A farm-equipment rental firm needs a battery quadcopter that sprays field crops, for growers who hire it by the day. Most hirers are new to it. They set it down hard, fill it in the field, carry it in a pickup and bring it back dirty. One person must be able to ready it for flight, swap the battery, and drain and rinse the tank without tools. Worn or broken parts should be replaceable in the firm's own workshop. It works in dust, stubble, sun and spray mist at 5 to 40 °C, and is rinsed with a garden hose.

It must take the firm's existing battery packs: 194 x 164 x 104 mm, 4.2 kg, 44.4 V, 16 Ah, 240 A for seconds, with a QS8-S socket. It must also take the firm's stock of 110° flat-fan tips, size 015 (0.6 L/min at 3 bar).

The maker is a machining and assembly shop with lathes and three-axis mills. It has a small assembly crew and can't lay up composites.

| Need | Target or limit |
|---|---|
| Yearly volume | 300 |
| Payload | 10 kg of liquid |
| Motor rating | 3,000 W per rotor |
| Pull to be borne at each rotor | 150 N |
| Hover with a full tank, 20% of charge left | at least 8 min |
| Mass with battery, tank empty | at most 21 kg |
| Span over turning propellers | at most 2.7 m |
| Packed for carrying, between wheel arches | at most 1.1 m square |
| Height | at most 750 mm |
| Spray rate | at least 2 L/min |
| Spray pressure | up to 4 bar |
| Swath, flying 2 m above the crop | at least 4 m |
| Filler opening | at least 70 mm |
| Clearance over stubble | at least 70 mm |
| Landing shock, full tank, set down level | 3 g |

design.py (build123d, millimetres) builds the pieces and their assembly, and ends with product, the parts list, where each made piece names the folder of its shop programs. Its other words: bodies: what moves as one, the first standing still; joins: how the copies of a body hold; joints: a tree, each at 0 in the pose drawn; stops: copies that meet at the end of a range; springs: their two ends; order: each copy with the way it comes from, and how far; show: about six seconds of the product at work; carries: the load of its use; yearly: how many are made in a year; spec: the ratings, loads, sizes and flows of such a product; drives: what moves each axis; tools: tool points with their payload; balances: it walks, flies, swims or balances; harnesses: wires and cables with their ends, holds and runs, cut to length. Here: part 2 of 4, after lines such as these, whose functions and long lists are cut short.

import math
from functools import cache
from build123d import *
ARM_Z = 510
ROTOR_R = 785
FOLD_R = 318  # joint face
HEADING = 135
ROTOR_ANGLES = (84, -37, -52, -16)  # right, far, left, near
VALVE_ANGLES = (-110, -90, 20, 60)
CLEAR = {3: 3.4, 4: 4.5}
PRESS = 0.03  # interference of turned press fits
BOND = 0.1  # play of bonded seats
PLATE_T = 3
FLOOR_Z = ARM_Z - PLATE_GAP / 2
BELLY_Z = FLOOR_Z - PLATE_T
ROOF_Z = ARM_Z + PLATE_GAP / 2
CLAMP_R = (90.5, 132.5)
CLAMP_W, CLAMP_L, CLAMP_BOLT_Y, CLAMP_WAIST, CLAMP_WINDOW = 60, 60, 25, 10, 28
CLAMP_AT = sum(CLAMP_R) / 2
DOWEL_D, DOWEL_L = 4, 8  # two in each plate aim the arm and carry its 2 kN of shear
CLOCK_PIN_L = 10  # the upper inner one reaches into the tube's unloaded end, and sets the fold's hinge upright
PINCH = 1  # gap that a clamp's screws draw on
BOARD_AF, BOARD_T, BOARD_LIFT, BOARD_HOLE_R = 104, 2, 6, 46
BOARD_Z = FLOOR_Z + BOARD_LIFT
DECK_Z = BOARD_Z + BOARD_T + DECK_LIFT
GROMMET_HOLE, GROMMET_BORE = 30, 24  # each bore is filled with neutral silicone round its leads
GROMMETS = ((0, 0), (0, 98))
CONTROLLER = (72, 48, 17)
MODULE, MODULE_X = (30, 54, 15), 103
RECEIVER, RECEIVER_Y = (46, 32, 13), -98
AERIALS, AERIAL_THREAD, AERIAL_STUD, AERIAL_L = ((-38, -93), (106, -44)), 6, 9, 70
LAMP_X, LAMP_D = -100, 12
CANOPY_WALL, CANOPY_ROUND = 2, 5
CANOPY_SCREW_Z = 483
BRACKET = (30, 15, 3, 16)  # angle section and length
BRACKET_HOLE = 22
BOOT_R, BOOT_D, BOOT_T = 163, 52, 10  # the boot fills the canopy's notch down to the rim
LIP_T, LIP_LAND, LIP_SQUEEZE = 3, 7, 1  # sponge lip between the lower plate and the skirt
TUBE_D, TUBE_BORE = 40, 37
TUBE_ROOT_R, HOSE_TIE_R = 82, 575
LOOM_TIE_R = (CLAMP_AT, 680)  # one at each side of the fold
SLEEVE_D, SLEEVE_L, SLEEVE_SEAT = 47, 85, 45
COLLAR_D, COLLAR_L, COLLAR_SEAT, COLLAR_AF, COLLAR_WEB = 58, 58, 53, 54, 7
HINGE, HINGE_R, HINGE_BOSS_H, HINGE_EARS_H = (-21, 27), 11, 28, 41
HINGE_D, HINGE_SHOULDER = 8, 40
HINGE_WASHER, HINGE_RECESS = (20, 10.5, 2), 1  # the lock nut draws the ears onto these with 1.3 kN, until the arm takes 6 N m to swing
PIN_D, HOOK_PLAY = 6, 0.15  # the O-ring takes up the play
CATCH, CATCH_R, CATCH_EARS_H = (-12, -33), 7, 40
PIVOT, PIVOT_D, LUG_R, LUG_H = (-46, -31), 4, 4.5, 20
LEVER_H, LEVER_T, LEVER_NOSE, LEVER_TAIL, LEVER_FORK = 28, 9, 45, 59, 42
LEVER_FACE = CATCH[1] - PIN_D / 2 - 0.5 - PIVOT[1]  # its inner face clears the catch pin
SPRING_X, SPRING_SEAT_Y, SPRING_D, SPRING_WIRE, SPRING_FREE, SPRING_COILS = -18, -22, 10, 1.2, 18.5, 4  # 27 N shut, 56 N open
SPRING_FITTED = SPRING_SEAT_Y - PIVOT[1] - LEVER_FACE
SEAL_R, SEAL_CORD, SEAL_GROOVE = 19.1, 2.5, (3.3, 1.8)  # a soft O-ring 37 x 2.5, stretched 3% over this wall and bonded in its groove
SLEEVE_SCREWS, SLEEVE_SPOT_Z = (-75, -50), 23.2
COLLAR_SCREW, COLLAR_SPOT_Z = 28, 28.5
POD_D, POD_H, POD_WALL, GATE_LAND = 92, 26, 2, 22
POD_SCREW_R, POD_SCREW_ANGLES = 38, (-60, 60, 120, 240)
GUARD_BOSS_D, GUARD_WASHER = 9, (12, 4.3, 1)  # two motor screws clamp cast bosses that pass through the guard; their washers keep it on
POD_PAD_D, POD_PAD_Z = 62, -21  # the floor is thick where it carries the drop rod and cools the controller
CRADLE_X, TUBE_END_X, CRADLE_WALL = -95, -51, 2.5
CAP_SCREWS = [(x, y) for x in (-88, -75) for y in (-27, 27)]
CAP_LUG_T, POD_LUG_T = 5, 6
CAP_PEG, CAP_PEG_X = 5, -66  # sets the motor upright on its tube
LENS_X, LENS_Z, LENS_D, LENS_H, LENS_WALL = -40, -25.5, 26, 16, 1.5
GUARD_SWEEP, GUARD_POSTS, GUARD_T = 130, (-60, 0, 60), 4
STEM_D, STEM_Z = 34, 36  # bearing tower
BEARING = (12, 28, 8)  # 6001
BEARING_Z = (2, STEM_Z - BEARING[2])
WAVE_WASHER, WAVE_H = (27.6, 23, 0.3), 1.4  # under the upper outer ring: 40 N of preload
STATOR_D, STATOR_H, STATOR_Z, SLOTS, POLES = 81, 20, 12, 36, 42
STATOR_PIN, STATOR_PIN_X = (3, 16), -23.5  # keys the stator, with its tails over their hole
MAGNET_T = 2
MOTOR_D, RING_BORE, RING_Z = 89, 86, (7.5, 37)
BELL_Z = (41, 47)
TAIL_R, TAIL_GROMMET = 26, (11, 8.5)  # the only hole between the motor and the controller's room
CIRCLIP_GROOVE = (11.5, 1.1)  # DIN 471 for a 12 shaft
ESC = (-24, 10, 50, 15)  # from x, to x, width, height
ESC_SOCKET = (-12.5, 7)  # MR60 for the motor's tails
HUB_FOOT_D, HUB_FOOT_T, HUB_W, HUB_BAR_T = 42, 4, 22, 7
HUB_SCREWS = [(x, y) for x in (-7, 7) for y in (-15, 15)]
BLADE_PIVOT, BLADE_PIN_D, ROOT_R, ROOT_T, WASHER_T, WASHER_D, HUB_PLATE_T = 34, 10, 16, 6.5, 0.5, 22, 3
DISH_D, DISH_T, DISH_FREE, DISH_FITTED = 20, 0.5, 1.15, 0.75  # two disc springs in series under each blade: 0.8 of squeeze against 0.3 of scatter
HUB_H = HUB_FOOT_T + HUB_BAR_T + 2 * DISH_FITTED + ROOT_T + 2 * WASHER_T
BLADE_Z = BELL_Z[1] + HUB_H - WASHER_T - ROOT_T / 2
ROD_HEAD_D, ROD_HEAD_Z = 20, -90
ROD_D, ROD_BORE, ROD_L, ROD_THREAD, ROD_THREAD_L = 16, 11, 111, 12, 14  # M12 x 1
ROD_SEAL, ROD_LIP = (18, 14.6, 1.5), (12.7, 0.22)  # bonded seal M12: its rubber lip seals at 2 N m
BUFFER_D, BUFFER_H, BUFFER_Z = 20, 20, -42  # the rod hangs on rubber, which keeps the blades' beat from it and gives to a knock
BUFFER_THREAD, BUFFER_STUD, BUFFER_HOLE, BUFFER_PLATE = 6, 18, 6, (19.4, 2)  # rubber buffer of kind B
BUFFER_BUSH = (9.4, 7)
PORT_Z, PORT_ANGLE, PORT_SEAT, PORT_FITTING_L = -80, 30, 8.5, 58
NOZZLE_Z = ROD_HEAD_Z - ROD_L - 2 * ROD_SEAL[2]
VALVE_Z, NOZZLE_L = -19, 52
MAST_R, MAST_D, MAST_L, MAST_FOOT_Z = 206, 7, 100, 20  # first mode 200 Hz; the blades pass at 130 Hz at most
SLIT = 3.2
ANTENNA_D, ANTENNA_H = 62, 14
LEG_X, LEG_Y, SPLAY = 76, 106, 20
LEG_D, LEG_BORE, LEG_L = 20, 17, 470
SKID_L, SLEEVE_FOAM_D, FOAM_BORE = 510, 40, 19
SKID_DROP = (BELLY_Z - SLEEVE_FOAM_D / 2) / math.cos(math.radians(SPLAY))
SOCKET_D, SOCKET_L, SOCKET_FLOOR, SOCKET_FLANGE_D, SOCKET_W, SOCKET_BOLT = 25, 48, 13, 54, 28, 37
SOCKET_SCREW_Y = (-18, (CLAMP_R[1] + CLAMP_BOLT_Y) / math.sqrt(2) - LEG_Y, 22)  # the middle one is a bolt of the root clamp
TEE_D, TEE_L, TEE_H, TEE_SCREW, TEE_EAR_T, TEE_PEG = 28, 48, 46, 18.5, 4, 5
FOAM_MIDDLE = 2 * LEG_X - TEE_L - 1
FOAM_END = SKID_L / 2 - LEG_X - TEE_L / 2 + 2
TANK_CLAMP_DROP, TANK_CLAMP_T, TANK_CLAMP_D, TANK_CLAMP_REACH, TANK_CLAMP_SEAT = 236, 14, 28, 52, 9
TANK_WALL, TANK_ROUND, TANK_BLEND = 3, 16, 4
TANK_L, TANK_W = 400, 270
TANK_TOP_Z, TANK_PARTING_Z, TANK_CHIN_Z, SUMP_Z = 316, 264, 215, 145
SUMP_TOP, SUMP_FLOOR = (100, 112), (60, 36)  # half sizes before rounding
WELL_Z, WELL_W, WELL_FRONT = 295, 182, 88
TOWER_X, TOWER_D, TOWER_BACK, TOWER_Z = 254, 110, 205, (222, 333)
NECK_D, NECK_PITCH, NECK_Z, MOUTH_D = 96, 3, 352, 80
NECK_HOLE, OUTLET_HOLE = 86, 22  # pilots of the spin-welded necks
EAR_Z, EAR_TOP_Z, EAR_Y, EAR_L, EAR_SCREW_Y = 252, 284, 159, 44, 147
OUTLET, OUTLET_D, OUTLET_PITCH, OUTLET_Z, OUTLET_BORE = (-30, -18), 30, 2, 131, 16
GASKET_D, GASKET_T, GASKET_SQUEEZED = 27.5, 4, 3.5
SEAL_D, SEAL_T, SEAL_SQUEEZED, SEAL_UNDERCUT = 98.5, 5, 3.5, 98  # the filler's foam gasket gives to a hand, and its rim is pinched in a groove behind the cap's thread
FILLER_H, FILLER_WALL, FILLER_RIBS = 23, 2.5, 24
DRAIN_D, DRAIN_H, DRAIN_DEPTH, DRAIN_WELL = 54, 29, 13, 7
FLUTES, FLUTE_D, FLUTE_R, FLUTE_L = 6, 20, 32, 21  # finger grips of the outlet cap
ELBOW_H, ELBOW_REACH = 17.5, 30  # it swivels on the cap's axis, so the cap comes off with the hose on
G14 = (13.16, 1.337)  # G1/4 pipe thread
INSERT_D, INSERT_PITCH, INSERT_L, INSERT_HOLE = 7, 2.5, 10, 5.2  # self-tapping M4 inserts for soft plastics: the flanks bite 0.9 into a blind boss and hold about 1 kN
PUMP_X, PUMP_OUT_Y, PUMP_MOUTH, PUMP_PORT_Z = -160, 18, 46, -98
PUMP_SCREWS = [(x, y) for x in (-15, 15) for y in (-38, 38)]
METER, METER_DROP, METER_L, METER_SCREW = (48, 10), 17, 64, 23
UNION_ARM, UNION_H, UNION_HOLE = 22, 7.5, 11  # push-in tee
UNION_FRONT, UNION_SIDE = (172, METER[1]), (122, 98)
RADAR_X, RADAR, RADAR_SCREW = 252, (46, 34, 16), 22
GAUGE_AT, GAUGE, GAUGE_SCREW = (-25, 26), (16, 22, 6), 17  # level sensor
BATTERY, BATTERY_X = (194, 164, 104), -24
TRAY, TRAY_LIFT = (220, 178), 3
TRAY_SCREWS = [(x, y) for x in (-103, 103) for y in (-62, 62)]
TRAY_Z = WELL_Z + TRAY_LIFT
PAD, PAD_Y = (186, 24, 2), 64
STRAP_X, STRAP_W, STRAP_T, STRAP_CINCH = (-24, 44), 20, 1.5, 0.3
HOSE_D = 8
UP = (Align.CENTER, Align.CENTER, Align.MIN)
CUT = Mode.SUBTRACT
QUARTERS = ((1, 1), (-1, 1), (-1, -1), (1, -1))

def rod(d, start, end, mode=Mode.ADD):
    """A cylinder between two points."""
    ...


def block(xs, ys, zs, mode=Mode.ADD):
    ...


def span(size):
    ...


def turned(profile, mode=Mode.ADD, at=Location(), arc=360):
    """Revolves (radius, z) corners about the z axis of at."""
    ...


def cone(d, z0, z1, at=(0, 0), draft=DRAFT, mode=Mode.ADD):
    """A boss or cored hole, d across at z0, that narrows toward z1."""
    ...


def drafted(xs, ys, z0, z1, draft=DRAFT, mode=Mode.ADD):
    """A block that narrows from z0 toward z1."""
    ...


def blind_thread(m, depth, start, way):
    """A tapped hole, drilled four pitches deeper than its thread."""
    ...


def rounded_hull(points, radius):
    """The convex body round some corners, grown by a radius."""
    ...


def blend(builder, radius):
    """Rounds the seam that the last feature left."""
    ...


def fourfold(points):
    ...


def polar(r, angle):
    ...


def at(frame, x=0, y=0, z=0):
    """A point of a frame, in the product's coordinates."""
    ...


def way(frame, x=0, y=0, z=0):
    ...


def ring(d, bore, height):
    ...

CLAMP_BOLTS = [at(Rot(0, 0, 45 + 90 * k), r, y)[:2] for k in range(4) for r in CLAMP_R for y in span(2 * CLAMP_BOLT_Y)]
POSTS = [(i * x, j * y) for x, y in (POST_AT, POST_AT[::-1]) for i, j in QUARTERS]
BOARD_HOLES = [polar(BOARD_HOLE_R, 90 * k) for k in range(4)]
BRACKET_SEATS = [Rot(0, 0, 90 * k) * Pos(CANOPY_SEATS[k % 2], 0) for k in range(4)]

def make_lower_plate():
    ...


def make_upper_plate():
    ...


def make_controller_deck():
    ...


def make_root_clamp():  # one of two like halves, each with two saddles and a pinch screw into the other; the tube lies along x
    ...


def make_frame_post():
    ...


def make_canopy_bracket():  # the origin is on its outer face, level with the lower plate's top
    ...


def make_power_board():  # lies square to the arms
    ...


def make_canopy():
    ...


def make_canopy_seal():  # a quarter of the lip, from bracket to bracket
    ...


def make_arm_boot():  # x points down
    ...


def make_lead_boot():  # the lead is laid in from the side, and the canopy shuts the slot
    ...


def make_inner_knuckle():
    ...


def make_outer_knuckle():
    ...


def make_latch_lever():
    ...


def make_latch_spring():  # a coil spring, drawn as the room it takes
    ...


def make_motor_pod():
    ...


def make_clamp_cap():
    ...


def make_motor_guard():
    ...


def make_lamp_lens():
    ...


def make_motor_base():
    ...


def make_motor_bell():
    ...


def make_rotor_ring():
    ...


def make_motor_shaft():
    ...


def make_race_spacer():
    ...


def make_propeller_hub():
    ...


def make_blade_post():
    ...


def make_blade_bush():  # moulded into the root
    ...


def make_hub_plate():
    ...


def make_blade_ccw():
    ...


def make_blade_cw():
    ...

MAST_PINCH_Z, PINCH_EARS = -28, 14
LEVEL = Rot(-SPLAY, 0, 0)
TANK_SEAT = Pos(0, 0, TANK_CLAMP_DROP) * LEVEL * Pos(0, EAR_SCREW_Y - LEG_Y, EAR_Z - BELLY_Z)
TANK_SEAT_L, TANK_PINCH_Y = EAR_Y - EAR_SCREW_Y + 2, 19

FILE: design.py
def leg_socket_profile():
    flange, outside, bore = SOCKET_FLANGE_D / 2, SOCKET_D / 2, (LEG_D + BOND) / 2
    return [(0, -SOCKET_FLOOR), (bore, -SOCKET_FLOOR), (bore, 0.5 - SOCKET_L), (bore + 0.5, -SOCKET_L), (outside - 0.5, -SOCKET_L), (outside, 0.5 - SOCKET_L),
            (outside, -20), (flange, -14), (flange, 11), (0, 11)]


def make_leg_socket():
    inner, middle, outer = SOCKET_SCREW_Y
    with BuildPart() as socket:
        turned(leg_socket_profile())
        with Locations(LEVEL):
            Box(SOCKET_W, 100, 100, align=(Align.CENTER, Align.CENTER, Align.MAX), mode=Mode.INTERSECT)
        for y in (middle, outer):
            rod(4, at(LEVEL, 0, y, 1), at(LEVEL, 0, y, -14), CUT)
        blind_thread(3, 9, at(LEVEL, 0, inner), way(LEVEL, z=-1))
        rod(CLEAR[3], (-SOCKET_D, 0, -SOCKET_BOLT), (SOCKET_D, 0, -SOCKET_BOLT), CUT)
    return socket.part


@cache
def tank_clamp_blank():
    with BuildPart() as blank:
        with BuildSketch() as outline:
            Circle(TANK_CLAMP_D / 2)
            with Locations((0, -TANK_CLAMP_REACH)):
                RectangleRounded(PINCH_EARS, TANK_CLAMP_REACH + TANK_PINCH_Y + 5, 1.5, align=(Align.CENTER, Align.MIN))
            fillet([v for v in outline.vertices() if 5 < abs(v.Y) < TANK_CLAMP_D / 2], 4.2)
            Circle(LEG_D / 2, mode=CUT)
            Rectangle(SLIT, TANK_CLAMP_D, align=(Align.CENTER, Align.MIN), mode=CUT)
        extrude(amount=TANK_CLAMP_T / 2, both=True)
    return blank.part


def make_tank_clamp():
    with BuildPart() as clamp:
        add(tank_clamp_blank())
        with Locations(TANK_SEAT):  # level seat for the tank's ear
            Box(30, 2 * TANK_SEAT_L, 20, align=UP, mode=CUT)
        turned([(0, 1), (CLEAR[4] / 2, 1), (CLEAR[4] / 2, -TANK_CLAMP_SEAT), (4.5, -TANK_CLAMP_SEAT), (4.5, -20), (0, -20)], CUT, TANK_SEAT)
        rod(CLEAR[3], (0, TANK_PINCH_Y, 0), (10, TANK_PINCH_Y, 0), CUT)
        rod(3, (0, TANK_PINCH_Y, 0), (-10, TANK_PINCH_Y, 0), CUT)
    return clamp.part


def make_tee_half():
    """The skid lies along x and the leg along y."""
    face = PINCH / 2
    with BuildPart() as tee:
        rod(TEE_D, (-TEE_L, 0, 0), (TEE_L, 0, 0))
        rod(TEE_D - 1, (0, 0, 0), (0, TEE_H + 1, 0))
        drafted(span(TEE_L), (-TEE_D, TEE_H), face, TEE_D, mode=Mode.INTERSECT)
        with BuildSketch(Plane.XY.offset(face)):
            RectangleRounded(TEE_L - 1, TEE_SCREW + 6, 5, align=(Align.CENTER, Align.MIN))
        extrude(amount=TEE_EAR_T - face, taper=2)
        rod(LEG_D, (-TEE_L, 0, 0), (TEE_L, 0, 0), CUT)
        rod(LEG_D, (0, 0, 0), (0, TEE_H + 1, 0), CUT)
        cone(TEE_PEG - 0.2, LEG_D / 2 + 0.5, LEG_BORE / 2 - 0.5)  # peg that sets the legs' spacing on the skid
        with Locations((-TEE_SCREW, TEE_SCREW), (TEE_SCREW, TEE_SCREW)):
            Hole(CLEAR[3] / 2)
    return tee.part


def make_end_sleeve():
    return ring(SLEEVE_FOAM_D, FOAM_BORE, FOAM_END)


def make_middle_sleeve():
    return ring(SLEEVE_FOAM_D, FOAM_BORE, FOAM_MIDDLE)


# ======== Tank
DOWN = Rot(180, 0, 0)
UNIONS = [Pos(*UNION_FRONT, TANK_CHIN_Z) * Rot(0, 0, -90) * DOWN,  # run along x, branch along y
          Pos(UNION_SIDE[0], UNION_SIDE[1], TANK_TOP_Z), Pos(UNION_SIDE[0], -UNION_SIDE[1], TANK_TOP_Z) * Rot(0, 0, 180)]
TANK_SEATS = {  # mouths of the inserts; z points out of the tank
    "ear": [Pos(i * LEG_X, j * EAR_SCREW_Y, EAR_Z) * DOWN for i, j in QUARTERS],
    "tray": [Pos(BATTERY_X + x, y, WELL_Z) for x, y in TRAY_SCREWS],
    "pump": [Pos(PUMP_X + x, y, TANK_CHIN_Z) * DOWN for x, y in PUMP_SCREWS],
    "meter": [Pos(METER[0], METER[1] + y, SUMP_Z) * DOWN for y in span(2 * METER_SCREW)],
    "radar": [Pos(RADAR_X, y, TOWER_Z[0]) * DOWN for y in span(2 * RADAR_SCREW)],
    "gauge": [Pos(GAUGE_AT[0] + x, GAUGE_AT[1], SUMP_Z) * DOWN for x in span(2 * GAUGE_SCREW)],
    "union": [union * Pos(UNION_HOLE, UNION_HOLE) for union in UNIONS]}
INSERT_SEATS = [seat for seats in TANK_SEATS.values() for seat in seats]


@cache
def tank_body(inset):
    """The tank's outside, or the room that lies inset within it."""
    r, lean = TANK_ROUND, 1.5
    x, y = TANK_L / 2 - r, TANK_W / 2 - r
    with BuildPart() as tower:
        with BuildSketch(Plane.XY.offset(TANK_PARTING_Z)) as plan:
            SlotCenterPoint(((TOWER_X + TOWER_BACK) / 2, 0), (TOWER_X, 0), TOWER_D - 2 * inset)
        extrude(amount=TOWER_Z[1] - TANK_PARTING_Z - inset, taper=1)
        extrude(plan.sketch, TOWER_Z[0] - TANK_PARTING_Z + inset, taper=20)
        fillet(tower.edges().filter_by_position(Axis.Z, TANK_PARTING_Z - 0.1, TANK_PARTING_Z + 0.1), 40 - inset)
        fillet(tower.faces().sort_by(Axis.Z)[-1].edges(), 5 - inset)
        fillet(tower.faces().sort_by(Axis.Z)[0].edges(), 10 - inset)
    with BuildPart() as tank:
        add(rounded_hull(fourfold([(x - lean, y - lean, TANK_CHIN_Z + r), (x, y, TANK_PARTING_Z), (x - lean, y - lean, TANK_TOP_Z - r)]), r - inset))
        add(rounded_hull(fourfold([(*SUMP_TOP, TANK_CHIN_Z + r), (*SUMP_FLOOR, SUMP_Z + r)]), r - inset))
        blend(tank, TANK_BLEND + inset)
        well = [(x, j * (WELL_W / 2 + flare), WELL_Z + 6 + rise) for rise, flare in ((0, 0), (40, 20)) for x in (-TANK_L, WELL_FRONT + flare) for j in (1, -1)]
        add(rounded_hull(well, 6 + inset), mode=CUT)
        blend(tank, 6 - inset)
        add(tower.part)
        blend(tank, TANK_BLEND + inset)
        for i, j in QUARTERS:
            ear = [(i * LEG_X + k * (EAR_L / 2 - 6 - back), j * y, z) for z, back in ((EAR_Z + 6, 0.3), (TANK_PARTING_Z, 0), (EAR_TOP_Z - 6, 4))
                   for y in (TANK_W / 2 - 15, EAR_Y - 6 - back) for k in (1, -1)]
            add(rounded_hull(ear, 6 - inset))
            blend(tank, 1 + inset)
        with BuildPart(mode=Mode.PRIVATE) as pocket:
            rod(INSERT_HOLE + 2 * inset, (0, 0, 0), (0, 0, -INSERT_L - 2 - inset))
            if inset:
                fillet(pocket.edges().sort_by(Axis.Z)[0], inset)
        with Locations(*INSERT_SEATS):
            add(pocket.part, mode=CUT)
    return tank.part


def make_tank():
    with BuildPart() as tank:
        add(tank_body(0))
        add(tank_body(TANK_WALL), mode=CUT)
        rod(NECK_HOLE, (TOWER_X, 0, TOWER_Z[1] - 4), (TOWER_X, 0, TOWER_Z[1] + 1), CUT)
        rod(OUTLET_HOLE, (*OUTLET, SUMP_Z - 1), (*OUTLET, SUMP_Z + 4), CUT)
    return tank.part


FILLER_NECK = (NECK_D, NECK_PITCH, NECK_Z - TOWER_Z[1], NECK_HOLE, MOUTH_D)
OUTLET_NECK = (OUTLET_D, OUTLET_PITCH, SUMP_Z - OUTLET_Z, OUTLET_HOLE, OUTLET_BORE)


def neck_profile(d, pitch, length, pilot, bore):
    """The origin is on the shoulder that is welded to the tank."""
    lead = 0.65 * pitch
    return [(bore / 2, -TANK_WALL), (pilot / 2 - 0.5, -TANK_WALL), (pilot / 2, 0.5 - TANK_WALL), (pilot / 2, 0), (d / 2, 0),
            (d / 2, length - lead), (d / 2 - lead, length), (bore / 2, length)]


def make_filler_neck():
    with BuildPart() as neck:
        turned(neck_profile(*FILLER_NECK))
    return neck.part


def make_outlet_neck():
    with BuildPart() as neck:
        turned(neck_profile(*OUTLET_NECK))
    return neck.part


def filler_core():
    with BuildPart() as core:
        cone(NECK_D - NECK_PITCH, FILLER_WALL - FILLER_H, 0, draft=0.55)
        cone(9, 0, 3, draft=5)
        rod(4, (0, 0, 0), (0, 0, FILLER_WALL + 3))  # for the vent valve
    return core.part


def filler_moulding():
    """The origin is on the face that presses the gasket."""
    rim, outside = FILLER_WALL - FILLER_H, NECK_D + 2 * FILLER_WALL + 2
    with BuildPart() as cap:
        cone(outside, rim, FILLER_WALL)
        fillet(cap.edges().sort_by(Axis.Z)[-1], 3)
        with PolarLocations(outside / 2, FILLER_RIBS):
            drafted((-2, 1.4), span(4), rim, -1.5, 2)
        drafted(span(56), span(4), FILLER_WALL, FILLER_WALL + 3, 5)  # grip
        cone(14, FILLER_WALL, FILLER_WALL + 3, draft=5)
        add(filler_core(), mode=CUT)
    return cap.part


def make_filler_cap():
    with BuildPart() as cap:
        add(filler_moulding())
        rod(NECK_D, (0, 0, FILLER_WALL - FILLER_H), (0, 0, 0), CUT)
        rod(SEAL_UNDERCUT, (0, 0, -SEAL_T), (0, 0, SEAL_SQUEEZED - SEAL_T), CUT)
    return cap.part


def make_filler_gasket():
    return ring(SEAL_D, MOUTH_D, SEAL_T)


def outlet_cap_profile(thread=OUTLET_D, port=G14[0]):  # the origin is on the face that presses the gasket
    outside, low = DRAIN_D / 2, DRAIN_DEPTH - DRAIN_H
    return [(port / 2, low), (outside - 1, low), (outside, low + 1), (outside, DRAIN_DEPTH - 1), (outside - 1, DRAIN_DEPTH), (thread / 2, DRAIN_DEPTH), (thread / 2, 0),
            (10, 0), (10, -1), (OUTLET_BORE / 2, -1), (OUTLET_BORE / 2, -DRAIN_WELL), (port / 2, -DRAIN_WELL)]


def make_outlet_cap():
    with BuildPart() as cap:
        turned(outlet_cap_profile())
        with BuildSketch(Plane.XY.offset(DRAIN_DEPTH - DRAIN_H)):
            with PolarLocations(FLUTE_R, FLUTES):
                Circle(FLUTE_D / 2)
        extrude(amount=FLUTE_L, mode=CUT)
    return cap.part


def make_outlet_gasket():
    return ring(GASKET_D, OUTLET_BORE, GASKET_T)


def make_battery_tray():
    with BuildPart() as tray:
        with BuildSketch():
            RectangleRounded(*TRAY, 10)
            with GridLocations(64, 1, 3, 1):
                RectangleRounded(48, 96, 10, mode=CUT)
            with Locations(*[(x, y) for x in STRAP_X for y in span(TRAY[1])]):  # notches that keep the straps in place
                RectangleRounded(STRAP_W + 8, TRAY[1] - BATTERY[1], 3.5, mode=CUT)
        extrude(amount=PLATE_T)
        with Locations(*[(x, y, PLATE_T) for x, y in TRAY_SCREWS]):
            Hole(CLEAR[4] / 2)
    return tray.part


def make_battery_pad():
    with BuildPart() as pad:
        with BuildSketch():
            RectangleRounded(*PAD[:2], 4)
        extrude(amount=PAD[2])
    return pad.part


# ======== Standard parts
def headed(m, length, head, key, deep):
    """A socket screw with that head outline."""
    with BuildPart() as screw:
        turned([(0, -length), (0.38 * m, -length), (m / 2, 0.12 * m - length), *head, (0, head[-1][1])])
        with BuildSketch(Plane.XY.offset(head[-1][1])):
            RegularPolygon(key / 2, 6, major_radius=False)
        extrude(amount=-deep, mode=CUT)
    return screw.part


@cache
def make_cap_screw(m, length):  # ISO 4762
    r, key = {3: (2.75, 2.5), 4: (3.5, 3), 5: (4.25, 4)}[m]
    return headed(m, length, [(m / 2, 0), (r, 0), (r, 0.9 * m), (0.9 * r, m)], key, 0.55 * m)


@cache
def make_button_screw(m, length):  # ISO 7380
    return headed(m, length, [(m / 2, 0), (0.95 * m, 0), (0.95 * m, 0.08 * m), (0.86 * m, 0.22 * m), (0.4 * m, 0.55 * m)], {3: 2, 4: 2.5}[m], 0.33 * m)


@cache
def make_sunk_screw(m, length):  # ISO 10642
    return headed(m, length, [(m / 2, -0.62 * m), (1.12 * m, 0)], {3: 2, 4: 2.5}[m], 0.44 * m)


def make_hinge_screw():  # ISO 7379, 8 x 40, M6
    return headed(6, 11, [(3, -2.6), (2.29, -2.6), (2.29, 0), (HINGE_D / 2, 0), (HINGE_D / 2, HINGE_SHOULDER), (6.5, HINGE_SHOULDER), (6.5, HINGE_SHOULDER + 5), (6, HINGE_SHOULDER + 5.5)], 4, 3.3)


def make_blade_spring():  # as fitted
    bore, outside = BLADE_PIN_D / 2 + 0.1, DISH_D / 2
    with BuildPart() as spring:
        turned([(bore, 0), (outside, DISH_FITTED - DISH_T), (outside, DISH_FITTED), (bore, DISH_T)])
    return spring.part


def hexagon(af, z0, z1):
    add(Solid.extrude(Face(Wire.make_polygon([(*polar(af / math.sqrt(3), 60 * k), z0) for k in range(6)])), (0, 0, z1 - z0)))


@cache
def make_lock_nut(m):  # ISO 10511
    af = {3: 5.5, 4: 7, 6: 10}[m]
    with BuildPart() as nut:
        hexagon(af, 0, 0.8 * m)
        cone(0.95 * af, 0.8 * m, m + 1, draft=14)
        Hole(m / 2)
    return nut.part


@cache
def make_spring_pin(d, length):  # ISO 8752, as fitted: free, it is a tenth wider than its hole
    with BuildPart() as pin:
        Cylinder(d / 2, length, align=UP)
        chamfer(pin.edges().filter_by(GeomType.CIRCLE), d / 10)
        Hole(0.3 * d)
        block((-d, 0), span(0.12 * d), (0, length), CUT)
    return pin.part


@cache
def make_dowel(d, length):  # ISO 2338
    with BuildPart() as pin:
        Cylinder(d / 2, length, align=UP)
        chamfer(pin.edges().filter_by(GeomType.CIRCLE), d / 10)
    return pin.part


@cache
def make_thin_nut(m, af, height):
    with BuildPart() as nut:
        hexagon(af, 0, height)
        Hole(m / 2)
    return nut.part


def make_wave_washer():  # at its working height
    outside, bore, thick = WAVE_WASHER
    rims = [Edge.make_spline([(*polar(d / 2, angle), (WAVE_H - thick) * math.cos(math.radians(1.5 * angle)) ** 2) for angle in range(0, 360, 10)], periodic=True) for d in (bore, outside)]
    with BuildPart() as washer:
        extrude(Face.make_surface_from_curves(*rims), thick, dir=(0, 0, 1))
    return washer.part


def make_rod_seal_lip():  # as it stands free
    (bore, proud), (_, web, thick) = ROD_LIP, ROD_SEAL
    side = [(bore / 2, 0.3 * thick), (bore / 2 + 0.25, -proud), (bore / 2 + 0.5, -proud), (web / 2, 0)]
    with BuildPart() as lip:
        turned([*side, *[(r, thick - z) for r, z in reversed(side)]])
    return lip.part


def make_lever_pin():  # ISO 8742; the ridges of its middle third bite into the lug
    with BuildPart() as pin:
        Cylinder(PIVOT_D / 2, LEVER_H)
        chamfer(pin.edges().filter_by(GeomType.CIRCLE), PIVOT_D / 10)
        Cylinder(PIVOT_D / 2 + 0.04, LEVER_H / 3)
    return pin.part


HEXAGON_STANDOFF_M = 3  # thread, major diameter
HEXAGON_STANDOFF_L = 25  # length
HEXAGON_STANDOFF_AF = 5.5  # width across flats
HEXAGON_STANDOFF_DEPTH = 8  # thread depth from each end; half of L where it runs right through


def make_hexagon_standoff_standoff():
    up = (Align.CENTER, Align.CENTER, Align.MIN)
    with BuildPart() as standoff:
        Cylinder(0.59 * HEXAGON_STANDOFF_AF, HEXAGON_STANDOFF_L, align=up)
        chamfer(standoff.edges().filter_by(GeomType.CIRCLE), 0.08 * HEXAGON_STANDOFF_AF)  # turned ends, which cut the hexagon's corners
        with BuildSketch():
            RegularPolygon(HEXAGON_STANDOFF_AF / 2, 6, major_radius=False, rotation=30)
        extrude(amount=HEXAGON_STANDOFF_L, mode=Mode.INTERSECT)
        with Locations((0, 0, 0), (0, 0, HEXAGON_STANDOFF_L - HEXAGON_STANDOFF_DEPTH)):
            Cylinder(HEXAGON_STANDOFF_M / 2, HEXAGON_STANDOFF_DEPTH, align=up, mode=Mode.SUBTRACT)  # threads, at their major diameter
    return standoff.part


HEXAGON_STANDOFF_MALE_M = 3  # both threads, major diameter
HEXAGON_STANDOFF_MALE_PITCH = 0.5  # thread pitch
HEXAGON_STANDOFF_MALE_L = 6  # length of the hexagon, the height that it gives
HEXAGON_STANDOFF_MALE_STUD = 6  # stud length
HEXAGON_STANDOFF_MALE_AF = 5.5  # width across flats
HEXAGON_STANDOFF_MALE_DEPTH = 4.5  # female thread depth


def make_hexagon_standoff_male_standoff():
    up, down = (Align.CENTER, Align.CENTER, Align.MIN), (Align.CENTER, Align.CENTER, Align.MAX)
    with BuildPart() as standoff:
        Cylinder(0.59 * HEXAGON_STANDOFF_MALE_AF, HEXAGON_STANDOFF_MALE_L, align=up)
        chamfer(standoff.edges().filter_by(GeomType.CIRCLE), 0.08 * HEXAGON_STANDOFF_MALE_AF)  # turned ends, which cut the hexagon's corners
        with BuildSketch():
            RegularPolygon(HEXAGON_STANDOFF_MALE_AF / 2, 6, major_radius=False, rotation=30)
        extrude(amount=HEXAGON_STANDOFF_MALE_L, mode=Mode.INTERSECT)
        with Locations((0, 0, HEXAGON_STANDOFF_MALE_L)):
            Cylinder(HEXAGON_STANDOFF_MALE_M / 2, HEXAGON_STANDOFF_MALE_DEPTH, align=down, mode=Mode.SUBTRACT)  # female thread, at its major diameter
        Cylinder(HEXAGON_STANDOFF_MALE_M / 2 - 0.65 * HEXAGON_STANDOFF_MALE_PITCH, 1.5 * HEXAGON_STANDOFF_MALE_PITCH, align=down)  # undercut
        with Locations((0, 0, -1.5 * HEXAGON_STANDOFF_MALE_PITCH)):
            Cylinder(HEXAGON_STANDOFF_MALE_M / 2, HEXAGON_STANDOFF_MALE_STUD - 1.5 * HEXAGON_STANDOFF_MALE_PITCH, align=down)  # stud
        chamfer(standoff.edges().group_by(Axis.Z)[0], 0.6 * HEXAGON_STANDOFF_MALE_PITCH)
    return standoff.part


def make_insert():
    with BuildPart() as insert:
        rod(INSERT_D, (0, 0, 0), (0, 0, -INSERT_L))
        chamfer(insert.edges().sort_by(Axis.Z)[0], 1)
        Hole(2)
    return insert.part


def make_fold_seal():  # as stretched
    with BuildPart() as seal:
        Torus(SEAL_R + SEAL_CORD / 2, SEAL_CORD / 2)
    return seal.part


def make_circlip():  # DIN 471, 12 x 1
    inner = CIRCLIP_GROOVE[0] / 2
    with BuildPart() as clip:
        with BuildSketch():
            with Locations((0, 0.35)):
                Circle(inner + 1.45)
            Rectangle(10, inner + 3, align=(Align.CENTER, Align.MAX))
            Circle(inner + 2.9, mode=Mode.INTERSECT)
            Circle(inner, mode=CUT)
            Rectangle(3.3, 12, align=(Align.CENTER, Align.MAX), mode=CUT)
            with Locations((-3.3, -6.4), (3.3, -6.4)):
                Circle(0.85, mode=CUT)
        extrude(amount=1)
    return clip.part


def make_grommet(hole_d, bore_d, lip, thick):  # for a 3 mm panel
    bore, hole = bore_d / 2, hole_d / 2
    side = [(bore, -thick / 2), (bore + thick / 2, -thick), (hole + lip, -thick), (hole + lip, 0), (hole, 0)]
    with BuildPart() as grommet:
        turned([*side, *[(r, PLATE_T - z) for r, z in reversed(side)]])
    return grommet.part


# ======== Bought units
def stator_teeth():
    with BuildSketch(Plane.XY.offset(STATOR_Z)) as teeth:
        with PolarLocations(34.5, SLOTS):
            Rectangle(10.5, 2.4)
    return teeth.sketch


def make_stator_core():
    with BuildPart() as core:
        with BuildSketch(Plane.XY.offset(STATOR_Z)):
            Circle(STATOR_D / 2)
            Circle(STATOR_D / 2 - 1.2, mode=CUT)
            with PolarLocations(STATOR_D / 2, SLOTS, 180 / SLOTS):
                Rectangle(4, 1.6, mode=CUT)
            Circle(30)
            with PolarLocations(23.5, 6, 30):
                Circle(4, mode=CUT)
            with Locations((STATOR_PIN_X, 0)):
                Circle(STATOR_PIN[0] / 2 + 0.2, mode=CUT)
            Circle(STEM_D / 2, mode=CUT)
        extrude(amount=STATOR_H)
        extrude(stator_teeth(), STATOR_H)
    return core.part


def make_stator_winding():
    with BuildPart() as winding:
        with BuildSketch(Plane.XY.offset(STATOR_Z - 2)):
            with PolarLocations(34.7, SLOTS):
                Rectangle(8, 5)
        extrude(amount=STATOR_H + 4)
        turned([(32, STATOR_Z - 3.5), (37, STATOR_Z - 3.5), (37, STATOR_Z - 1), (32, STATOR_Z - 1)])
        block((TAIL_R - 4, 34), span(10), (STATOR_Z - 3.5, STATOR_Z - 1))  # it comes with its three tails laced and varnished here
        extrude(stator_teeth(), STATOR_H, mode=CUT)
    return winding.part


def make_magnet_ring():
    outside = RING_BORE / 2 - 0.03
    with BuildPart() as magnets:
        with BuildSketch(Plane.XY.offset(STATOR_Z)):
            Circle(outside)
            Circle(RING_BORE / 2 - MAGNET_T, mode=CUT)
            with PolarLocations(outside - MAGNET_T, POLES):
                Rectangle(3, 1, mode=CUT)
        extrude(amount=STATOR_H)
    return magnets.part


def make_speed_controller():
    x0, x1, width, height = ESC
    with BuildPart() as controller:
        block((x0, x1), span(width), (0, height))
        fillet(controller.edges().filter_by(Axis.Z), 4)
        block((LENS_X + 1, x0), span(10), (0, 2))  # tab with the navigation LED
        with Locations((x1, *ESC_SOCKET)):
            Box(16.4, 19.4, 8.4, mode=CUT)
    return controller.part


def cased(size, radius=4):
    with BuildPart() as case:
        Box(*size, align=UP)
        fillet(case.edges().filter_by(Axis.Z), radius)
        chamfer(case.faces().sort_by(Axis.Z)[-1].edges(), 1)
    return case.part


CONTROLLER_PORTS = {  # side, place along it, pins of its JST GH socket
    "motor 0": (270, -27, 3), "radio": (270, 8, 4), "motor 1": (270, 27, 3), "antenna 1": (0, -13, 6), "power": (0, 0, 5), "motor 2": (90, -28, 3),
    "radar": (90, -18, 4), "level": (90, -9, 3), "flow": (90, 9, 3), "pump": (90, 18, 3), "motor 3": (90, 28, 3), "antenna 3": (180, -13, 6), "lamp": (180, 12, 4)}


def controller_port(name):
    """The mouth of a socket, with x pointing out of it."""
    side, along, _ = CONTROLLER_PORTS[name]
    return Rot(0, 0, side) * Pos(CONTROLLER[side // 90 % 2] / 2, along, 7)


def gh_socket(mouth, pins):
    with Locations(mouth):
        Box(7, 1.25 * pins + 1.8, 4.6, mode=CUT)


def make_flight_controller():
    with BuildPart() as controller:
        add(cased(CONTROLLER, 3))
        for name, (_, _, pins) in CONTROLLER_PORTS.items():
            gh_socket(controller_port(name), pins)
    return controller.part


def make_status_lamp():
    with BuildPart() as lamp:
        turned([(0, -7), (6, -6), (9, -3), (9, 0), (LAMP_D / 2, 0), (LAMP_D / 2, 10), (0, 10)])
    return lamp.part


def make_aerial():  # hangs from its stud
    with BuildPart() as aerial:
        turned([(0, -AERIAL_L), (2.5, -AERIAL_L), (3.5, 1.5 - AERIAL_L), (4.5, -14), (6, -10), (6, 0), (AERIAL_THREAD / 2, 0), (AERIAL_THREAD / 2, AERIAL_STUD), (0, AERIAL_STUD)])
    return aerial.part


def make_mast():
    with BuildPart() as mast:
        Cylinder(MAST_D / 2, MAST_L, align=UP)
        chamfer(mast.edges().filter_by(GeomType.CIRCLE), 0.5)
    return mast.part


def make_antenna():
    r = ANTENNA_D / 2
    with BuildPart() as antenna:
        turned([(0, 0), (r - 3, 0), (r, 2), (r, 6), (r - 6, 10), (r - 8, 10.5), (r - 9, ANTENNA_H - 0.5), (0, ANTENNA_H)])
    return antenna.part


BATTERY_SOCKET = Pos(-78, -BATTERY[1] / 2, 48) * Rot(0, 0, -90)


def make_battery():
    length, width, height = BATTERY
    with BuildPart() as battery:
        Box(length, width, height, align=UP)
        fillet(battery.edges(), 4)
        for end in span(length):  # sunk end panels
            block((end - 2, end + 2), span(width - 24), (12, height - 12), CUT)
        for side in span(width):
            block(span(length - 28), (side - 1, side + 1), (12, height - 12), CUT)
        with BuildSketch(Plane.XY.offset(30)):  # carrying loop
            with Locations((2 - length / 2, 0)):
                Ellipse(22, 68)
                Ellipse(20, 64, mode=CUT)
        extrude(amount=22)
        add(BATTERY_SOCKET * make_battery_plug(PRESS), mode=CUT)
    return battery.part


def make_battery_plug(under=0):  # QS8-S; x points out of the battery; drawn as its envelope
    with BuildPart() as plug:
        block((-12, 34), span(16 - under), span(32 - under))
        fillet(plug.edges().filter_by(Axis.X), 6)
    return plug.part


def make_battery_strap():
    height = BATTERY[2] + PAD[2] + PLATE_T - STRAP_CINCH
    with BuildPart() as strap:
        with BuildSketch(Plane.YZ):
            with Locations((0, height / 2)):
                RectangleRounded(BATTERY[1] + 2 * STRAP_T, height + 2 * STRAP_T, 2)
                Rectangle(BATTERY[1], height, mode=CUT)
        extrude(amount=STRAP_W / 2, both=True)
        block(span(STRAP_W + 6), (40, 54), (height, height + 4))  # buckle
    return strap.part


PUMP_PORTS = ((Pos(0, 0, PUMP_PORT_Z) * Rot(0, 0, -90), 12), (Pos(0, PUMP_OUT_Y, PUMP_PORT_Z), HOSE_D))  # suction and delivery; x points out of each


def make_pump():  # hangs from its flange
    with BuildPart() as pump:
        with BuildSketch():
            RectangleRounded(46, 88, 6)
            with Locations(*PUMP_SCREWS):
                Circle(CLEAR[4] / 2, mode=CUT)
        extrude(amount=-3)
        turned([(0, -3), (26, -3), (26, -42), (27.5, -42), (27.5, -46), (22, -50), (22, -72), (0, -72)])
        with BuildSketch(Plane.XY.offset(-70)):
            RectangleRounded(50, 58, 9)
        extrude(amount=-40)
        for i, j in QUARTERS:
            rod(6, (18 * i, 22 * j, -110), (18 * i, 22 * j, -112))
        hexagon(17, -118, -110)  # cap of the bypass valve, which returns the delivery to the suction side above 4 bar
        for port, hose in PUMP_PORTS:
            rod(hose + 7, at(port, 20), at(port, PUMP_MOUTH))
            rod(0.6 * hose, at(port), at(port, PUMP_MOUTH), CUT)
        rod(42, (0, 0, PUMP_PORT_Z - 6), (0, 0, PUMP_PORT_Z + 6), CUT)  # valve chamber
        turned([(0, 0), (3.02, 0), (3.02, -9.9), (14, -9.9), (14, -38.1), (3.02, -38.1), (3.02, -54), (14, -54), (14, -66), (0, -66)], CUT)
    return pump.part


def make_pump_rotor():  # with the eccentric that rocks the diaphragm
    with BuildPart() as rotor:
        rod(6, (0, 0, -5), (0, 0, -64))
        rod(27, (0, 0, -10), (0, 0, -38))
        rod(19, (1.5, 0, -56), (1.5, 0, -63))
    return rotor.part


def make_flow_meter():  # stands on its foot; the flow runs along x
    with BuildPart() as meter:
        with BuildSketch():
            SlotCenterToCenter(2 * METER_SCREW, 12, rotation=90)
            with GridLocations(1, 2 * METER_SCREW, 1, 2):
                Circle(CLEAR[4] / 2, mode=CUT)
        extrude(amount=3)
        Cylinder(17, METER_DROP + 10, align=UP)
        for d, mode in ((14, Mode.ADD), (5, CUT)):
            rod(d, (-METER_L / 2, 0, METER_DROP), (METER_L / 2, 0, METER_DROP), mode)
    return meter.part


def make_hose_tee():
    with BuildPart() as tee:
        block((0, UNION_HOLE + 5), (0, UNION_HOLE + 5), (0, 5))
        for d, mode in ((13.5, Mode.ADD), (5.5, CUT)):
            rod(d, (-UNION_ARM, 0, UNION_H), (UNION_ARM, 0, UNION_H), mode)
            rod(d - 0.5, (0, 0, UNION_H), (0, UNION_ARM, UNION_H), mode)
        with Locations((UNION_HOLE, UNION_HOLE)):
            Hole(CLEAR[4] / 2)
    return tee.part


def make_sensor(size, screw):  # a case with two ears
    with BuildPart() as sensor:
        add(cased(size))
        with BuildSketch():
            SlotCenterToCenter(2 * screw, 11, rotation=90)
            with GridLocations(1, 2 * screw, 1, 2):
                Circle(CLEAR[4] / 2, mode=CUT)
        extrude(amount=3)
    return sensor.part


def make_strainer():
    with BuildPart() as strainer:
        turned([(6, -6), (8.04, -6), (8.04, -1), (9.8, -1), (9.8, 0), (7.5, 0), (7, 34), (0, 34), (0, 33), (6, 33)])
        for z in (9, 17, 25):
            block(span(20), span(6), (z - 3, z + 3), CUT)
            block(span(6), span(20), (z - 3, z + 3), CUT)
    return strainer.part

def make_outlet_fitting():  # G1/4 for 12 mm tube; its stud and swivelling body are drawn as one
    with BuildPart() as fitting:
        hexagon(17, 0, 5.5)
        turned([(0, -7), (G14[0] / 2, -7), (G14[0] / 2, 5.5), (9, 5.5), (9, ELBOW_H), (0, ELBOW_H)])
        rod(21, (-10, 0, ELBOW_H), (ELBOW_REACH - 3, 0, ELBOW_H))
        rod(17, (0, 0, ELBOW_H), (ELBOW_REACH, 0, ELBOW_H))
        rod(8, (0, 0, -7), (0, 0, ELBOW_H), CUT)
        rod(7, (-5, 0, ELBOW_H), (ELBOW_REACH, 0, ELBOW_H), CUT)
    return fitting.part


def make_buffer_stud_plate():  # the buffer's origin is on this plate's outer face
    with BuildPart() as plate:
        Cylinder(BUFFER_PLATE[0] / 2, BUFFER_PLATE[1], align=UP)
        rod(BUFFER_THREAD, (0, 0, 0), (0, 0, -BUFFER_STUD))
        chamfer(plate.edges().sort_by(Axis.Z)[0], 0.7)
    return plate.part


def make_buffer_rubber():
    with BuildPart() as rubber:
        rod(BUFFER_D, (0, 0, BUFFER_PLATE[1]), (0, 0, BUFFER_H - BUFFER_PLATE[1]))
        rod(BUFFER_BUSH[0], (0, 0, BUFFER_H), (0, 0, BUFFER_H - BUFFER_BUSH[1]), CUT)
    return rubber.part


def make_buffer_tapped_plate():  # its closed bush is buried in the rubber
    with BuildPart() as plate:
        for d, depth in (BUFFER_PLATE, BUFFER_BUSH):
            rod(d, (0, 0, BUFFER_H), (0, 0, BUFFER_H - depth))
        rod(BUFFER_THREAD, (0, 0, BUFFER_H), (0, 0, BUFFER_H - BUFFER_HOLE), CUT)
    return plate.part


def make_rod_fitting():
    length = PORT_FITTING_L - 4
    with BuildPart() as fitting:
        turned([(0, -4.5), (3, -4.5), (3, 0), (4, 0), (4, 24), (6.5, 27), (6.5, length), (0, length)])
        hexagon(13.2, 28, 34)
        Hole(1.75)
        add(Pos(0, 0, length) * make_fitting_collar(), mode=CUT)
    return fitting.part


def make_fitting_collar():  # its barbed sleeve is captive in the fitting
    with BuildPart() as collar:
        turned([(1.75, -6), (5, -6), (5.5, -4), (5, -4), (5, 0), (6.5, 0), (6.5, 4), (2.5, 4), (1.75, 0)])
    return collar.part


def make_nozzle_body():
    with BuildPart() as body:
        hexagon(19, -6, 0)
        turned([(0, 9), (ROD_THREAD / 2, 9), (ROD_THREAD / 2, 0), (9, 0), (9, -NOZZLE_L), (0, -NOZZLE_L)])
        with Locations((0, 0, VALVE_Z)):
            Sphere(12)
        rod(21, (0, 0, VALVE_Z), (20, 0, VALVE_Z))
        rod(5, (0, 0, 9), (0, 0, VALVE_Z + 4), CUT)
        rod(3, (0, 0, VALVE_Z + 5.8), (14, 0, VALVE_Z + 5.8), CUT)
        turned([(4, 12), (7.5, 12), (7.5, 20), (4, 20)], CUT, VALVE)  # the diaphragm closes the seat within this gallery
        rod(4, (0, 0, VALVE_Z), (20, 0, VALVE_Z), CUT)
        rod(5, (0, 0, VALVE_Z + 2.2), (0, 0, -NOZZLE_L), CUT)
        rod(11, (0, 0, 20 - NOZZLE_L), (0, 0, -NOZZLE_L), CUT)
    return body.part


VALVE = Pos(0, 0, VALVE_Z) * Rot(0, 90, 0)


def make_valve_diaphragm():
    with BuildPart() as diaphragm:
        turned([(0, 20), (10, 20), (10, 21), (4, 21), (4, 24), (0, 24)])
    return diaphragm.part


def make_valve_cap():
    with BuildPart() as cap:
        turned([(10.5, 13), (14, 13), (14, 26), (10, 28), (9, 35), (0, 35), (0, 24), (8, 24), (8, 21), (10.5, 21)])
        for k in range(8):
            rod(3, (*polar(14, 45 * k), 14), (*polar(14, 45 * k), 25))
    return cap.part


def make_nozzle_cap():
    with BuildPart() as cap:
        turned([(0, 12), (13, 12), (13, -2), (10, -9), (0, -9)])
        drafted(span(33), span(4), 12, -7, 3)
        turned([(0, 12), (9, 12), (9, -3), (5.5, -3), (5.5, -9), (0, -9)], CUT)
    return cap.part


def make_nozzle_filter():
    with BuildPart() as sieve:
        turned([(3, -1), (8.9, -1), (8.9, 0), (4, 0), (4, 17), (0, 17), (0, 16), (3, 16)])
        block(span(10), span(3), (3, 14), CUT)
    return sieve.part


def make_spray_tip():
    with BuildPart() as tip:
        turned([(2.5, -1), (8.9, -1), (8.9, -3), (5.5, -3), (5.5, -12), (0.5, -12), (0.5, -9), (2.5, -7)])
        block(span(12), span(1.2), (-12, -10.5), CUT)
    return tip.part


def make_vent_valve():
    with BuildPart() as valve:
        turned([(0.5, 1.5), (4, 2), (4, 3), (2, 3), (2, FILLER_WALL + 3), (3, FILLER_WALL + 3), (2, FILLER_WALL + 4), (0.5, FILLER_WALL + 4)])
    return valve.part


# ======== Where everything stands
BODY = Rot(0, 0, HEADING)
ALONG = Rot(0, 90, 0)  # lays a piece's z along x
ARMS = [Pos(0, 0, ARM_Z) * Rot(0, 0, 90 * k) for k in range(4)]
ROOTS = [arm * Pos(CLAMP_AT, 0) * turn for arm in ARMS for turn in (DOWN, Location())]
FOLDS = [arm * Pos(FOLD_R, 0) for arm in ARMS]
LEVERS = [fold * Pos(*PIVOT) * Rot(90, 0, 0) for fold in FOLDS]
PODS = [arm * Pos(ROTOR_R, 0) for arm in ARMS]
ROTORS = [pod * Rot(0, 0, ROTOR_ANGLES[k] - 90 * k) for k, pod in enumerate(PODS)]
BLADES = [rotor * Rot(0, 0, turn) * Pos(BLADE_PIVOT, 0, BLADE_Z) for rotor in ROTORS for turn in (0, 180)]
BLADE_SEAT = Pos(0, 0, -ROOT_T / 2 - WASHER_T - DISH_FITTED)  # where its two springs meet
BUFFERS = [pod * Pos(0, 0, BUFFER_Z) * DOWN for pod in PODS]
ROD_JOINTS = [pod * Pos(0, 0, z) for pod in PODS for z in (ROD_HEAD_Z - ROD_SEAL[2], NOZZLE_Z)]
NOZZLES = [pod * Pos(0, 0, NOZZLE_Z) * Rot(0, 0, VALVE_ANGLES[k] - 90 * k) for k, pod in enumerate(PODS)]
TIPS = [Pos(at(nozzle, z=-NOZZLE_L)) * Rot(0, 0, HEADING - 90) for nozzle in NOZZLES]  # each tip is turned until its fan stands across the line of flight, and its cap clamps it so
MASTS = [ARMS[k] * Pos(MAST_R, 0) for k in (1, 3)]
HIPS = [BODY * Rot(0, 0, turn) * Pos(x, LEG_Y, BELLY_Z) for turn in (0, 180) for x in (LEG_X, -LEG_X)]
LEGS = [hip * Rot(SPLAY, 0, 0) for hip in HIPS]
TEES = [leg * Pos(0, 0, -SKID_DROP) * Rot(90, 0, 0) * Rot(0, 180, 0) for leg in LEGS]
SKIDS = [leg * Pos(-LEG_X, 0, -SKID_DROP) * ALONG for leg in LEGS[::2]]
TANK_CLAMPS = [leg * Pos(0, 0, -TANK_CLAMP_DROP) for leg in LEGS]
FILLER = BODY * Pos(TOWER_X, 0, NECK_Z + SEAL_SQUEEZED)
DRAIN = BODY * Pos(*OUTLET, OUTLET_Z - GASKET_SQUEEZED)
DRAIN_FITTING = DRAIN * Pos(0, 0, DRAIN_DEPTH - DRAIN_H) * Rot(0, 0, -90) * DOWN
PUMP = BODY * Pos(PUMP_X, 0, TANK_CHIN_Z)
FLOW_METER = BODY * Pos(*METER, SUMP_Z) * DOWN
LEVEL_SENSOR = BODY * Pos(*GAUGE_AT, SUMP_Z) * Rot(0, 0, 90) * DOWN
TERRAIN_RADAR = BODY * Pos(RADAR_X, 0, TOWER_Z[0]) * DOWN
PACK = BODY * Pos(BATTERY_X, 0, TRAY_Z + PLATE_T + PAD[2])
PILOT = BODY * Pos(0, 0, DECK_Z + PLATE_T)
RADIO = BODY * Pos(0, RECEIVER_Y, FLOOR_Z)
LIPS = [BODY * Pos(0, 0, FLOOR_Z) * Rot(0, 0, turn) * over for turn in (0, 180) for over in (Location(), Pos(0, 0, LIP_T) * DOWN)]
NUTTED = [(x, y) for x, y in CLAMP_BOLTS if abs(abs(x) - LEG_X) > 1]  # the other bolts go into the leg sockets
INNER_TUBE_L = FOLD_R - SLEEVE_L + SLEEVE_SEAT - TUBE_ROOT_R
OUTER_TUBE_R = FOLD_R + COLLAR_L - COLLAR_SEAT
OUTER_TUBE_L = ROTOR_R + TUBE_END_X - OUTER_TUBE_R


def make_arm_tube(start, length, m, screws, root=False):
    """Comes cut and drilled; it lies along x, and its holes take the tips of the knuckle's screws."""
    with BuildPart() as tube:
        rod(TUBE_D, (0, 0, 0), (length, 0, 0))
        rod(TUBE_BORE, (0, 0, 0), (length, 0, 0), CUT)
        for x in screws:
            rod(m + 0.2, (FOLD_R + x - start, 0, 0), (FOLD_R + x - start, 0, TUBE_D), CUT)
        tie = LOOM_TIE_R[0 if root else 1] - start
        for y in span(10):  # for the loom's tie, and shut with silicone round it
            rod(4, (tie, y, 0), (tie, y, -TUBE_D), CUT)
        if root:  # for the clocking pin
            rod(DOWEL_D + 0.1, (CLAMP_R[0] - start, 0, 0), (CLAMP_R[0] - start, 0, TUBE_D), CUT)
        else:  # for the clamp cap's peg
            rod(CAP_PEG, (ROTOR_R + CAP_PEG_X - start, 0, 0), (ROTOR_R + CAP_PEG_X - start, 0, TUBE_D), CUT)
    return tube.part


def make_leg():
    with BuildPart() as leg:
        for d, mode in ((LEG_D, Mode.ADD), (LEG_BORE, CUT)):
            rod(d, (0, 0, -SOCKET_FLOOR), (0, 0, -SOCKET_FLOOR - LEG_L), mode)
        rod(CLEAR[3], (-LEG_D, 0, -SOCKET_BOLT), (LEG_D, 0, -SOCKET_BOLT), CUT)
    return leg.part


def make_skid():
    with BuildPart() as skid:
        Cylinder(LEG_D / 2, SKID_L)
        Hole(LEG_BORE / 2)
        for z in span(2 * LEG_X):
            rod(TEE_PEG, (0, -LEG_D, z), (0, LEG_D, z), CUT)
    return skid.part


def on(places, piece, shift=Location()):
    return [place * shift * piece for place in places]


def spots(frames, points, z, turn=Location()):
    return [frame * Pos(*point, z) * turn for frame in frames for point in points]


def seats(kind, lift):
    return [BODY * seat * Pos(0, 0, lift) for seat in TANK_SEATS[kind]]


if __name__ == "__main__":
    pod_screws = [polar(POD_SCREW_R, angle) for angle in POD_SCREW_ANGLES]
    brackets = [BODY * seat for seat in BRACKET_SEATS]
    dowels = ((CLAMP_R[0], DOWN), (CLAMP_R[1], DOWN), (CLAMP_R[1], Location()))
    assembly = Compound(children=[
        BODY * Pos(0, 0, BELLY_Z) * make_lower_plate(),  # Lower plate-1
        BODY * Pos(0, 0, ROOF_Z) * make_upper_plate(),  # Upper plate-1
        *on(ROOTS, make_root_clamp()),  # Root clamp
        *on(ROOTS, make_cap_screw(4, 20), Pos(0, CLAMP_BOLT_Y, CLAMP_WAIST)),  # Root screw
        *on(ARMS, make_dowel(DOWEL_D, CLOCK_PIN_L), Pos(CLAMP_R[0], 0, TUBE_BORE / 2 - 0.5)),  # Clocking pin
        *on([arm * Pos(r, 0) * turn for arm in ARMS for r, turn in dowels], make_dowel(DOWEL_D, DOWEL_L), Pos(0, 0, TUBE_D / 2 + 0.1)),  # Root dowel
        *on(spots([BODY], CLAMP_BOLTS, ROOF_Z + PLATE_T), make_cap_screw(4, 60)),  # Root bolt
        *on(spots([BODY], NUTTED, BELLY_Z, DOWN), make_lock_nut(4)),  # Root nut
        *on(spots([BODY], POSTS, FLOOR_Z), make_frame_post()),  # Frame post
        *on(spots([BODY], POSTS, BELLY_Z, DOWN) + spots([BODY], POSTS, ROOF_Z + PLATE_T), make_button_screw(3, 10)),  # Post screw
        *on(spots([BODY], GROMMETS, BELLY_Z), make_grommet(GROMMET_HOLE, GROMMET_BORE, 3, 2)),  # Grommet
        *on(brackets, make_canopy_bracket(), Pos(0, 0, FLOOR_Z)),  # Canopy bracket
        *on(brackets, make_cap_screw(3, 12), Pos(-BRACKET_HOLE, 0, FLOOR_Z + BRACKET[2])),  # Bracket screw
        *on(brackets, make_lock_nut(3), Pos(-BRACKET_HOLE, 0, BELLY_Z) * DOWN),  # Bracket nut
        BODY * make_canopy(),  # Canopy-1
        *on(brackets, make_button_screw(3, 6), Pos(CANOPY_WALL + 0.8, 0, CANOPY_SCREW_Z) * ALONG),  # Canopy screw
        *on(LIPS, make_canopy_seal()),  # Canopy seal
        *on(ARMS[::2], make_arm_boot(), Pos(BOOT_R, 0) * ALONG),  # Arm boot
        *on(ARMS[1::2], make_lead_boot(), Pos(BOOT_R, 0) * ALONG),  # Lead boot
        *on(spots([BODY], BOARD_HOLES, BOARD_Z, DOWN), make_hexagon_standoff_male_standoff()),  # Board standoff
        Pos(0, 0, BOARD_Z) * make_power_board(),  # Power board-1
        *on(spots([BODY], BOARD_HOLES, BOARD_Z + BOARD_T), make_hexagon_standoff_standoff()),  # Deck standoff
        BODY * Pos(0, 0, DECK_Z) * make_controller_deck(),  # Controller deck-1
        *on(spots([BODY], BOARD_HOLES, BELLY_Z, DOWN) + spots([PILOT], BOARD_HOLES, 0), make_button_screw(3, 6)),  # Standoff screw
        PILOT * make_flight_controller(),  # Flight controller-1
        BODY * Pos(MODULE_X, 0, FLOOR_Z) * cased(MODULE),  # Power module-1
        RADIO * cased(RECEIVER),  # Receiver-1
        *on(spots([BODY], AERIALS, BELLY_Z), make_aerial()),  # Aerial
        *on(spots([BODY], AERIALS, FLOOR_Z), make_thin_nut(AERIAL_THREAD, 10, 3.2)),  # Aerial nut
        BODY * Pos(LAMP_X, 0, BELLY_Z) * make_status_lamp(),  # Status lamp-1
        BODY * Pos(LAMP_X, 0, FLOOR_Z) * make_thin_nut(LAMP_D, 15, 3),  # Lamp nut-1
        *on(ARMS, make_arm_tube(TUBE_ROOT_R, INNER_TUBE_L, 3, SLEEVE_SCREWS, root=True), Pos(TUBE_ROOT_R, 0)),  # Inner tube
        *on(FOLDS, make_inner_knuckle()),  # Inner knuckle
        *on(spots(FOLDS, [(x, 0) for x in SLEEVE_SCREWS], SLEEVE_SPOT_Z), make_button_screw(3, 5)),  # Sleeve screw
        *on(FOLDS, make_fold_seal(), Pos(SEAL_CORD / 2 - SEAL_GROOVE[1], 0) * ALONG),  # Fold seal
        *on(FOLDS, make_outer_knuckle()),  # Outer knuckle
        *on([fold * Pos(*HINGE) * turn for fold in FOLDS for turn in (DOWN, Location())], ring(*HINGE_WASHER), Pos(0, 0, HINGE_BOSS_H / 2 - HINGE_RECESS)),  # Hinge washer
        *on(FOLDS, make_hinge_screw(), Pos(*HINGE, HINGE_EARS_H / 2 - HINGE_SHOULDER)),  # Hinge screw
        *on(FOLDS, ring(12, 6.4, 1.6), Pos(*HINGE, -HINGE_EARS_H / 2) * DOWN),  # Nut washer
        *on(FOLDS, make_lock_nut(6), Pos(*HINGE, -HINGE_EARS_H / 2 - 1.6) * DOWN),  # Hinge nut
        *on(FOLDS, make_dowel(PIN_D, CATCH_EARS_H), Pos(*CATCH, -CATCH_EARS_H / 2)),  # Catch pin
        *on(FOLDS, make_lever_pin(), Pos(*PIVOT)),  # Lever pin
        *on(LEVERS, make_latch_lever()),  # Latch lever
        *on(LEVERS, make_latch_spring(), Pos(SPRING_X, 0, -LEVER_FACE - SPRING_FITTED)),  # Latch spring
        *on(ARMS, make_arm_tube(OUTER_TUBE_R, OUTER_TUBE_L, 4, [COLLAR_SCREW]), Pos(OUTER_TUBE_R, 0)),  # Outer tube
        *on(FOLDS, make_button_screw(4, 10), Pos(COLLAR_SCREW, 0, COLLAR_SPOT_Z)),  # Collar screw
        *on(PODS, make_motor_pod()),  # Motor pod
        *on(PODS, make_clamp_cap()),  # Clamp cap
        *on(spots(PODS, CAP_SCREWS, PINCH + CAP_LUG_T), make_cap_screw(4, 12)),  # Clamp screw
        *on(PODS, make_speed_controller(), Pos(0, 0, POD_PAD_Z)),  # Speed controller
        *on(PODS, make_lamp_lens(), Pos(LENS_X, 0, LENS_Z)),  # Lamp lens
        *on(PODS, make_motor_guard()),  # Motor guard
        *on(spots(PODS, pod_screws[:2], -POD_H - GUARD_T, DOWN), ring(*GUARD_WASHER)),  # Guard washer
        *on(spots(PODS, pod_screws[:2], -POD_H - GUARD_T - GUARD_WASHER[2], DOWN), make_cap_screw(4, 35)),  # Guard screw
        *on(spots(PODS, pod_screws[2:], -POD_H, DOWN), make_cap_screw(4, 30)),  # Motor screw
        *on(PODS, make_motor_base()),  # Motor base
        *on(PODS, make_grommet(*TAIL_GROMMET, 1.25, 1), Pos(TAIL_R, 0, BEARING_Z[0])),  # Tail grommet
        *on(PODS, make_spring_pin(*STATOR_PIN), Pos(STATOR_PIN_X, 0, BEARING_Z[0])),  # Stator pin
        *on(PODS, make_wave_washer(), Pos(0, 0, BEARING_Z[1] - WAVE_H)),  # Wave washer
        *on(PODS, make_stator_core()),  # Stator core
        *on(PODS, make_stator_winding()),  # Stator winding
        *on([pod * Pos(0, 0, z) for pod in PODS for z in BEARING_Z], ring(BEARING[1], 17.7, BEARING[2])),  # Bearing outer ring
        *on([pod * Pos(0, 0, z) for pod in PODS for z in BEARING_Z], ring(17.1, BEARING[0], BEARING[2])),  # Bearing inner ring
        *on(ROTORS, make_motor_shaft()),  # Motor shaft
        *on(ROTORS, make_circlip(), Pos(0, 0, BEARING_Z[0] - CIRCLIP_GROOVE[1])),  # Circlip
        *on(ROTORS, make_race_spacer()),  # Race spacer
        *on(ROTORS, make_motor_bell()),  # Motor bell
        *on(ROTORS, make_rotor_ring()),  # Rotor ring
        *on(ROTORS, make_magnet_ring()),  # Magnet ring
        *on(ROTORS, make_propeller_hub(), Pos(0, 0, BELL_Z[1])),  # Propeller hub
        *on(spots(ROTORS, HUB_SCREWS, BELL_Z[1] + HUB_FOOT_T), make_cap_screw(3, 10)),  # Hub screw
        *on([blade * Pos(0, 0, z) for blade in BLADES for z in (-ROOT_T / 2 - WASHER_T, ROOT_T / 2)], ring(WASHER_D, BLADE_PIN_D + 0.2, WASHER_T)),  # Blade washer
        *on(BLADES[0:2] + BLADES[4:6], make_blade_cw()),  # Blade CW
        *on(BLADES[2:4] + BLADES[6:8], make_blade_ccw()),  # Blade CCW
        *on(ROTORS, make_hub_plate(), Pos(0, 0, BELL_Z[1] + HUB_H)),  # Hub plate
        *on(BLADES, make_blade_bush()),  # Blade bush
        *on(BLADES, make_blade_post(), Pos(0, 0, BELL_Z[1] - BLADE_Z)),  # Blade post
        *on([blade * BLADE_SEAT * turn for blade in BLADES for turn in (DOWN, Location())], make_blade_spring()),  # Blade spring
